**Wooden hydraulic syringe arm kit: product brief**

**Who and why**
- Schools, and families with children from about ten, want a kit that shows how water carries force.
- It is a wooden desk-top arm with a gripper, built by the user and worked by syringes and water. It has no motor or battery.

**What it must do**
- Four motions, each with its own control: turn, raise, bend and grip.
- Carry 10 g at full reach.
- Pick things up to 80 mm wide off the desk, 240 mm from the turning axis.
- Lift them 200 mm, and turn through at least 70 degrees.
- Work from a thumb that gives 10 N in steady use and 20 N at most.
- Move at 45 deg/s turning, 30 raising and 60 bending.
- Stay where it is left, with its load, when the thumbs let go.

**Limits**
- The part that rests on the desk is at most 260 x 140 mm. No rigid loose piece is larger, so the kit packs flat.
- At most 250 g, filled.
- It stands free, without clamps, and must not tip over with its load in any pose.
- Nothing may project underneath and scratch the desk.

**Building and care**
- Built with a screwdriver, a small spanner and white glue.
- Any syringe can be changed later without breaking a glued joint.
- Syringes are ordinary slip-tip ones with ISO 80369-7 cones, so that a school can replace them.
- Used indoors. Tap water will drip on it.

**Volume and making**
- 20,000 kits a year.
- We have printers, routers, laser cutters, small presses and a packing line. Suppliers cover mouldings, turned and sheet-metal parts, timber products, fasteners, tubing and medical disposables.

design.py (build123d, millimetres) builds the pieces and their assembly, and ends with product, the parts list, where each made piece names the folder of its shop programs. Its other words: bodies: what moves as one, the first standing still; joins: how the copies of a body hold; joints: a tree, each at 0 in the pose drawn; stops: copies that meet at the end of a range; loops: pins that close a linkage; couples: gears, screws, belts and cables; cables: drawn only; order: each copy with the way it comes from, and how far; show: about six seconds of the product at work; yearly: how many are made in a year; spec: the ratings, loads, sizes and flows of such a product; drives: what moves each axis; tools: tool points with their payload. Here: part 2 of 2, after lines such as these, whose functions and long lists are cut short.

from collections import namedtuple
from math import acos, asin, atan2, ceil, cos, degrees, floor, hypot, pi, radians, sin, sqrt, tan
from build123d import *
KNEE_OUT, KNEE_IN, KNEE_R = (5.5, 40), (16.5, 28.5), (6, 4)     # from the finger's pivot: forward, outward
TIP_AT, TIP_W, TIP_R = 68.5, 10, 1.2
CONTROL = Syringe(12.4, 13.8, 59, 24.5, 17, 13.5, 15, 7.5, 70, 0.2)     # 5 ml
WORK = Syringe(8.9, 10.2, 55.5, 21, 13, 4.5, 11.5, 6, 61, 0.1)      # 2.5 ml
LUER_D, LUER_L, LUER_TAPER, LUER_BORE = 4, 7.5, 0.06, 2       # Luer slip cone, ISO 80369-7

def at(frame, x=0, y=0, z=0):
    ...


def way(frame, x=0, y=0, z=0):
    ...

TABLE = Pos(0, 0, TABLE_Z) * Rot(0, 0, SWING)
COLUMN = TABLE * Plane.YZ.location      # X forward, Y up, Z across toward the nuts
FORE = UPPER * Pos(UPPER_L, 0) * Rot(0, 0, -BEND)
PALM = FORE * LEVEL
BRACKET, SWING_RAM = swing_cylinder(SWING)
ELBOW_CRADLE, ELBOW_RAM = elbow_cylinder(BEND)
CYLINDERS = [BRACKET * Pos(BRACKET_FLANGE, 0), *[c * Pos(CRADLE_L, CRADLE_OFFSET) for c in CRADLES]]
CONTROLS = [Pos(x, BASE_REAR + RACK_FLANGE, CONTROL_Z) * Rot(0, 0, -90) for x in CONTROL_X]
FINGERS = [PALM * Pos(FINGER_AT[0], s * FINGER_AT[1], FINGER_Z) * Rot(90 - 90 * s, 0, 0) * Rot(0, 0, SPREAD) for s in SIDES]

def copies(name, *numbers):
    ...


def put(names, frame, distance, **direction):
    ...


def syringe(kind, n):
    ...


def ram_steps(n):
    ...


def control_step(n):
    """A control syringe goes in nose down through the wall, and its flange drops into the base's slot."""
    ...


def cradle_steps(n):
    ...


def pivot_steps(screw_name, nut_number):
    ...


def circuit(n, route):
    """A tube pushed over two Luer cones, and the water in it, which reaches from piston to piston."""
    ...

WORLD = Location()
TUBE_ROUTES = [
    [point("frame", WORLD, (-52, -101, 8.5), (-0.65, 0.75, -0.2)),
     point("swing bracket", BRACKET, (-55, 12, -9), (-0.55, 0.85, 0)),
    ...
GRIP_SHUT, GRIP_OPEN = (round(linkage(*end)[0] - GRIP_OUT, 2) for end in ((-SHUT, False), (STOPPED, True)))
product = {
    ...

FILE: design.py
    # Each cylinder gives 5 N from 10 N on its control. Pushing gives up to 10 N, drawing back no more than 6.
    "drives": [
        {"joint": "swing", "by": syringe("Cylinder", 1)[:2], "rated": 0.13, "peak": 0.16, "speed": 45},
        {"joint": "shoulder", "by": syringe("Cylinder", 2)[:2], "rated": 0.13, "peak": 0.26, "speed": 30},
        {"joint": "elbow", "by": syringe("Cylinder", 3)[:2], "rated": 0.13, "peak": 0.16, "speed": 60},
        {"joint": "gripper", "by": syringe("Cylinder", 4)[:2], "rated": 5, "peak": 6, "speed": 20},
    ],
    "tools": [{"on": "Finger-1", "at": at(FINGERS[0], TIP_AT - 6, KNEE_OUT[1] - 4), "payload_kg": 0.01}],
    # Supply: the thumb, 10 N (20 at most) on a control piston, which gives 0.8 bar (1.7); pulling gives under 1 bar of suction.
    # Four closed circuits of water in clear 3 x 5 silicone tube, with no valve, reservoir or wire.
    # A pose is held by the stoppers' friction and by the pivots', which the lock nuts set; a load at full reach takes a thumb on the control.
    #   Control 1 to the swing cylinder: a loop over the edge of the base.
    #   Controls 2 and 3 to the shoulder and elbow cylinders: cut 150 and 180 long, in slack bows across the base and up behind the column.
    #   Control 4 to the gripper cylinder: a free arch past the forearm's tail.
    "cables": [line for n, route in enumerate(TUBE_ROUTES) for line in circuit(n, route)],
    # Swing, shoulder and gripper meet their stops before a piston reaches its barrel's mouth, however full the circuit is.
    # The elbow's fill is its limit: with the working piston home and the tube full, the control is filled to its 2.8 ml tick.
    "order": [
        {"put": ["Base-1"]},
        put("Spacer disc-1", WORLD, 10, z=1),
        put("Lock nut-7", WORLD, 10, z=1),
        put(copies("Disc screw", 1, 2, 3, 4), WORLD, 10, z=1),
        put("Thrust disc-1", WORLD, 10, z=1),
        put("Turntable-1", WORLD, 10, z=1),
        put("Thrust washer-1", WORLD, 10, z=1),
        put("Long axle screw-1", WORLD, 15, z=1),
        put(copies("Column plate", 1, 2), WORLD, 10, z=1),
        put("Column lock-1", TABLE, 40, y=-1),
        put(copies("Fixing screw", 1, 2), WORLD, 10, z=1),
        put("Column tie-1", TABLE, 25, y=-1),
        put(copies("Spacer ring", 1, 2), WORLD, 10, z=1),
        put(copies("Axle washer", 1, 2), WORLD, 10, z=1),
        put("Bracket foot-1", WORLD, 10, z=1),
        put("Axle washer-3", WORLD, 10, z=1),
        put("Swivel screw-1", WORLD, 10, z=1),
        {"group": "swing cylinder", "steps": [*ram_steps(1), put("Bracket collar-1", BRACKET, 70, x=-1)]},
        put("@swing cylinder", WORLD, 25, z=1),
        put("Bracket top-1", WORLD, 10, z=1),
        put(copies("Bracket screw", 1, 2), WORLD, 25, z=1),
        put("Crank screw-1", WORLD, 15, z=1),
        {"group": "shoulder cylinder", "steps": [*ram_steps(2), *cradle_steps(1)]},
        put("@shoulder cylinder", COLUMN, 50, x=1),
        *pivot_steps("Short pivot screw-1", 1),
        {"group": "elbow cylinder", "steps": [*ram_steps(3), *cradle_steps(2)]},
        put("@elbow cylinder", ELBOW_CRADLE, 40, y=1),
        put("Upper arm plate-1", COLUMN, 10, z=-1),
        put("Upper arm plate-2", COLUMN, 10, z=1),
        *pivot_steps("Long pivot screw-1", 4),
        *pivot_steps("Long pivot screw-2", 5),
        {"group": "forearm", "steps": [
            *ram_steps(4), *cradle_steps(3),
            put(copies("Finger link", 1, 2), PALM, 10, z=-1),
            put(copies("Link screw", 1, 2), PALM, 15, z=-1),
            put("Forearm plate-1", FORE, 10, z=-1),
            put("Cross piece-1", FORE, 10, z=1),
            put("Forearm plate-2", FORE, 10, z=1),
            *pivot_steps("Short pivot screw-3", 3),
            put("Palm-1", PALM, 60, x=1),
            put("Finger-1", PALM, 40, y=-1),
            put("Finger-2", PALM, 40, y=1),
            put(copies("Short axle screw", 1, 2, 3, 4), PALM, 15, z=1)]},
        put("@forearm", FORE, 60, y=1),
        *pivot_steps("Long pivot screw-3", 6),
        *pivot_steps("Short pivot screw-2", 2),
        put("Rack wall-1", WORLD, 10, z=1),
        put(copies("Rack cheek", 1, 2, 3), WORLD, 30, z=1),
        *[control_step(n) for n in (1, 2, 3, 4)],
        put("Rack lid-1", WORLD, 10, z=1),
    ],
    "show": [
        {"move": {"elbow": 48, "shoulder": -36}, "seconds": 1.2},
        {"move": {"gripper": GRIP_SHUT}, "seconds": 0.8},
        {"move": {"shoulder": 0, "elbow": 78}, "seconds": 1.2},
        {"move": {"swing": -56}, "seconds": 1.3},
        {"move": {"elbow": 48, "shoulder": -36}, "seconds": 1.2},
        {"move": {"gripper": 0}, "seconds": 0.8},
    ],
    "spec": {
        "grams": 190 - 32,      # an estimate of the filled arm, less its tubes and water, which are not pieces
        "loads": [{"on": "Control barrel-1", "newtons": 20, "way": [0, 1, 0]}, {"on": "Palm-1", "newtons": 10, "way": way(PALM, x=1)}],
        "flows": [{"of": "water", "bar": 1.7, "bore": LUER_BORE, "in": at(control, -CONTROL.length), "out": at(work, -WORK.length)}
                  for control, work in zip(CONTROLS, CYLINDERS)],
    },
}
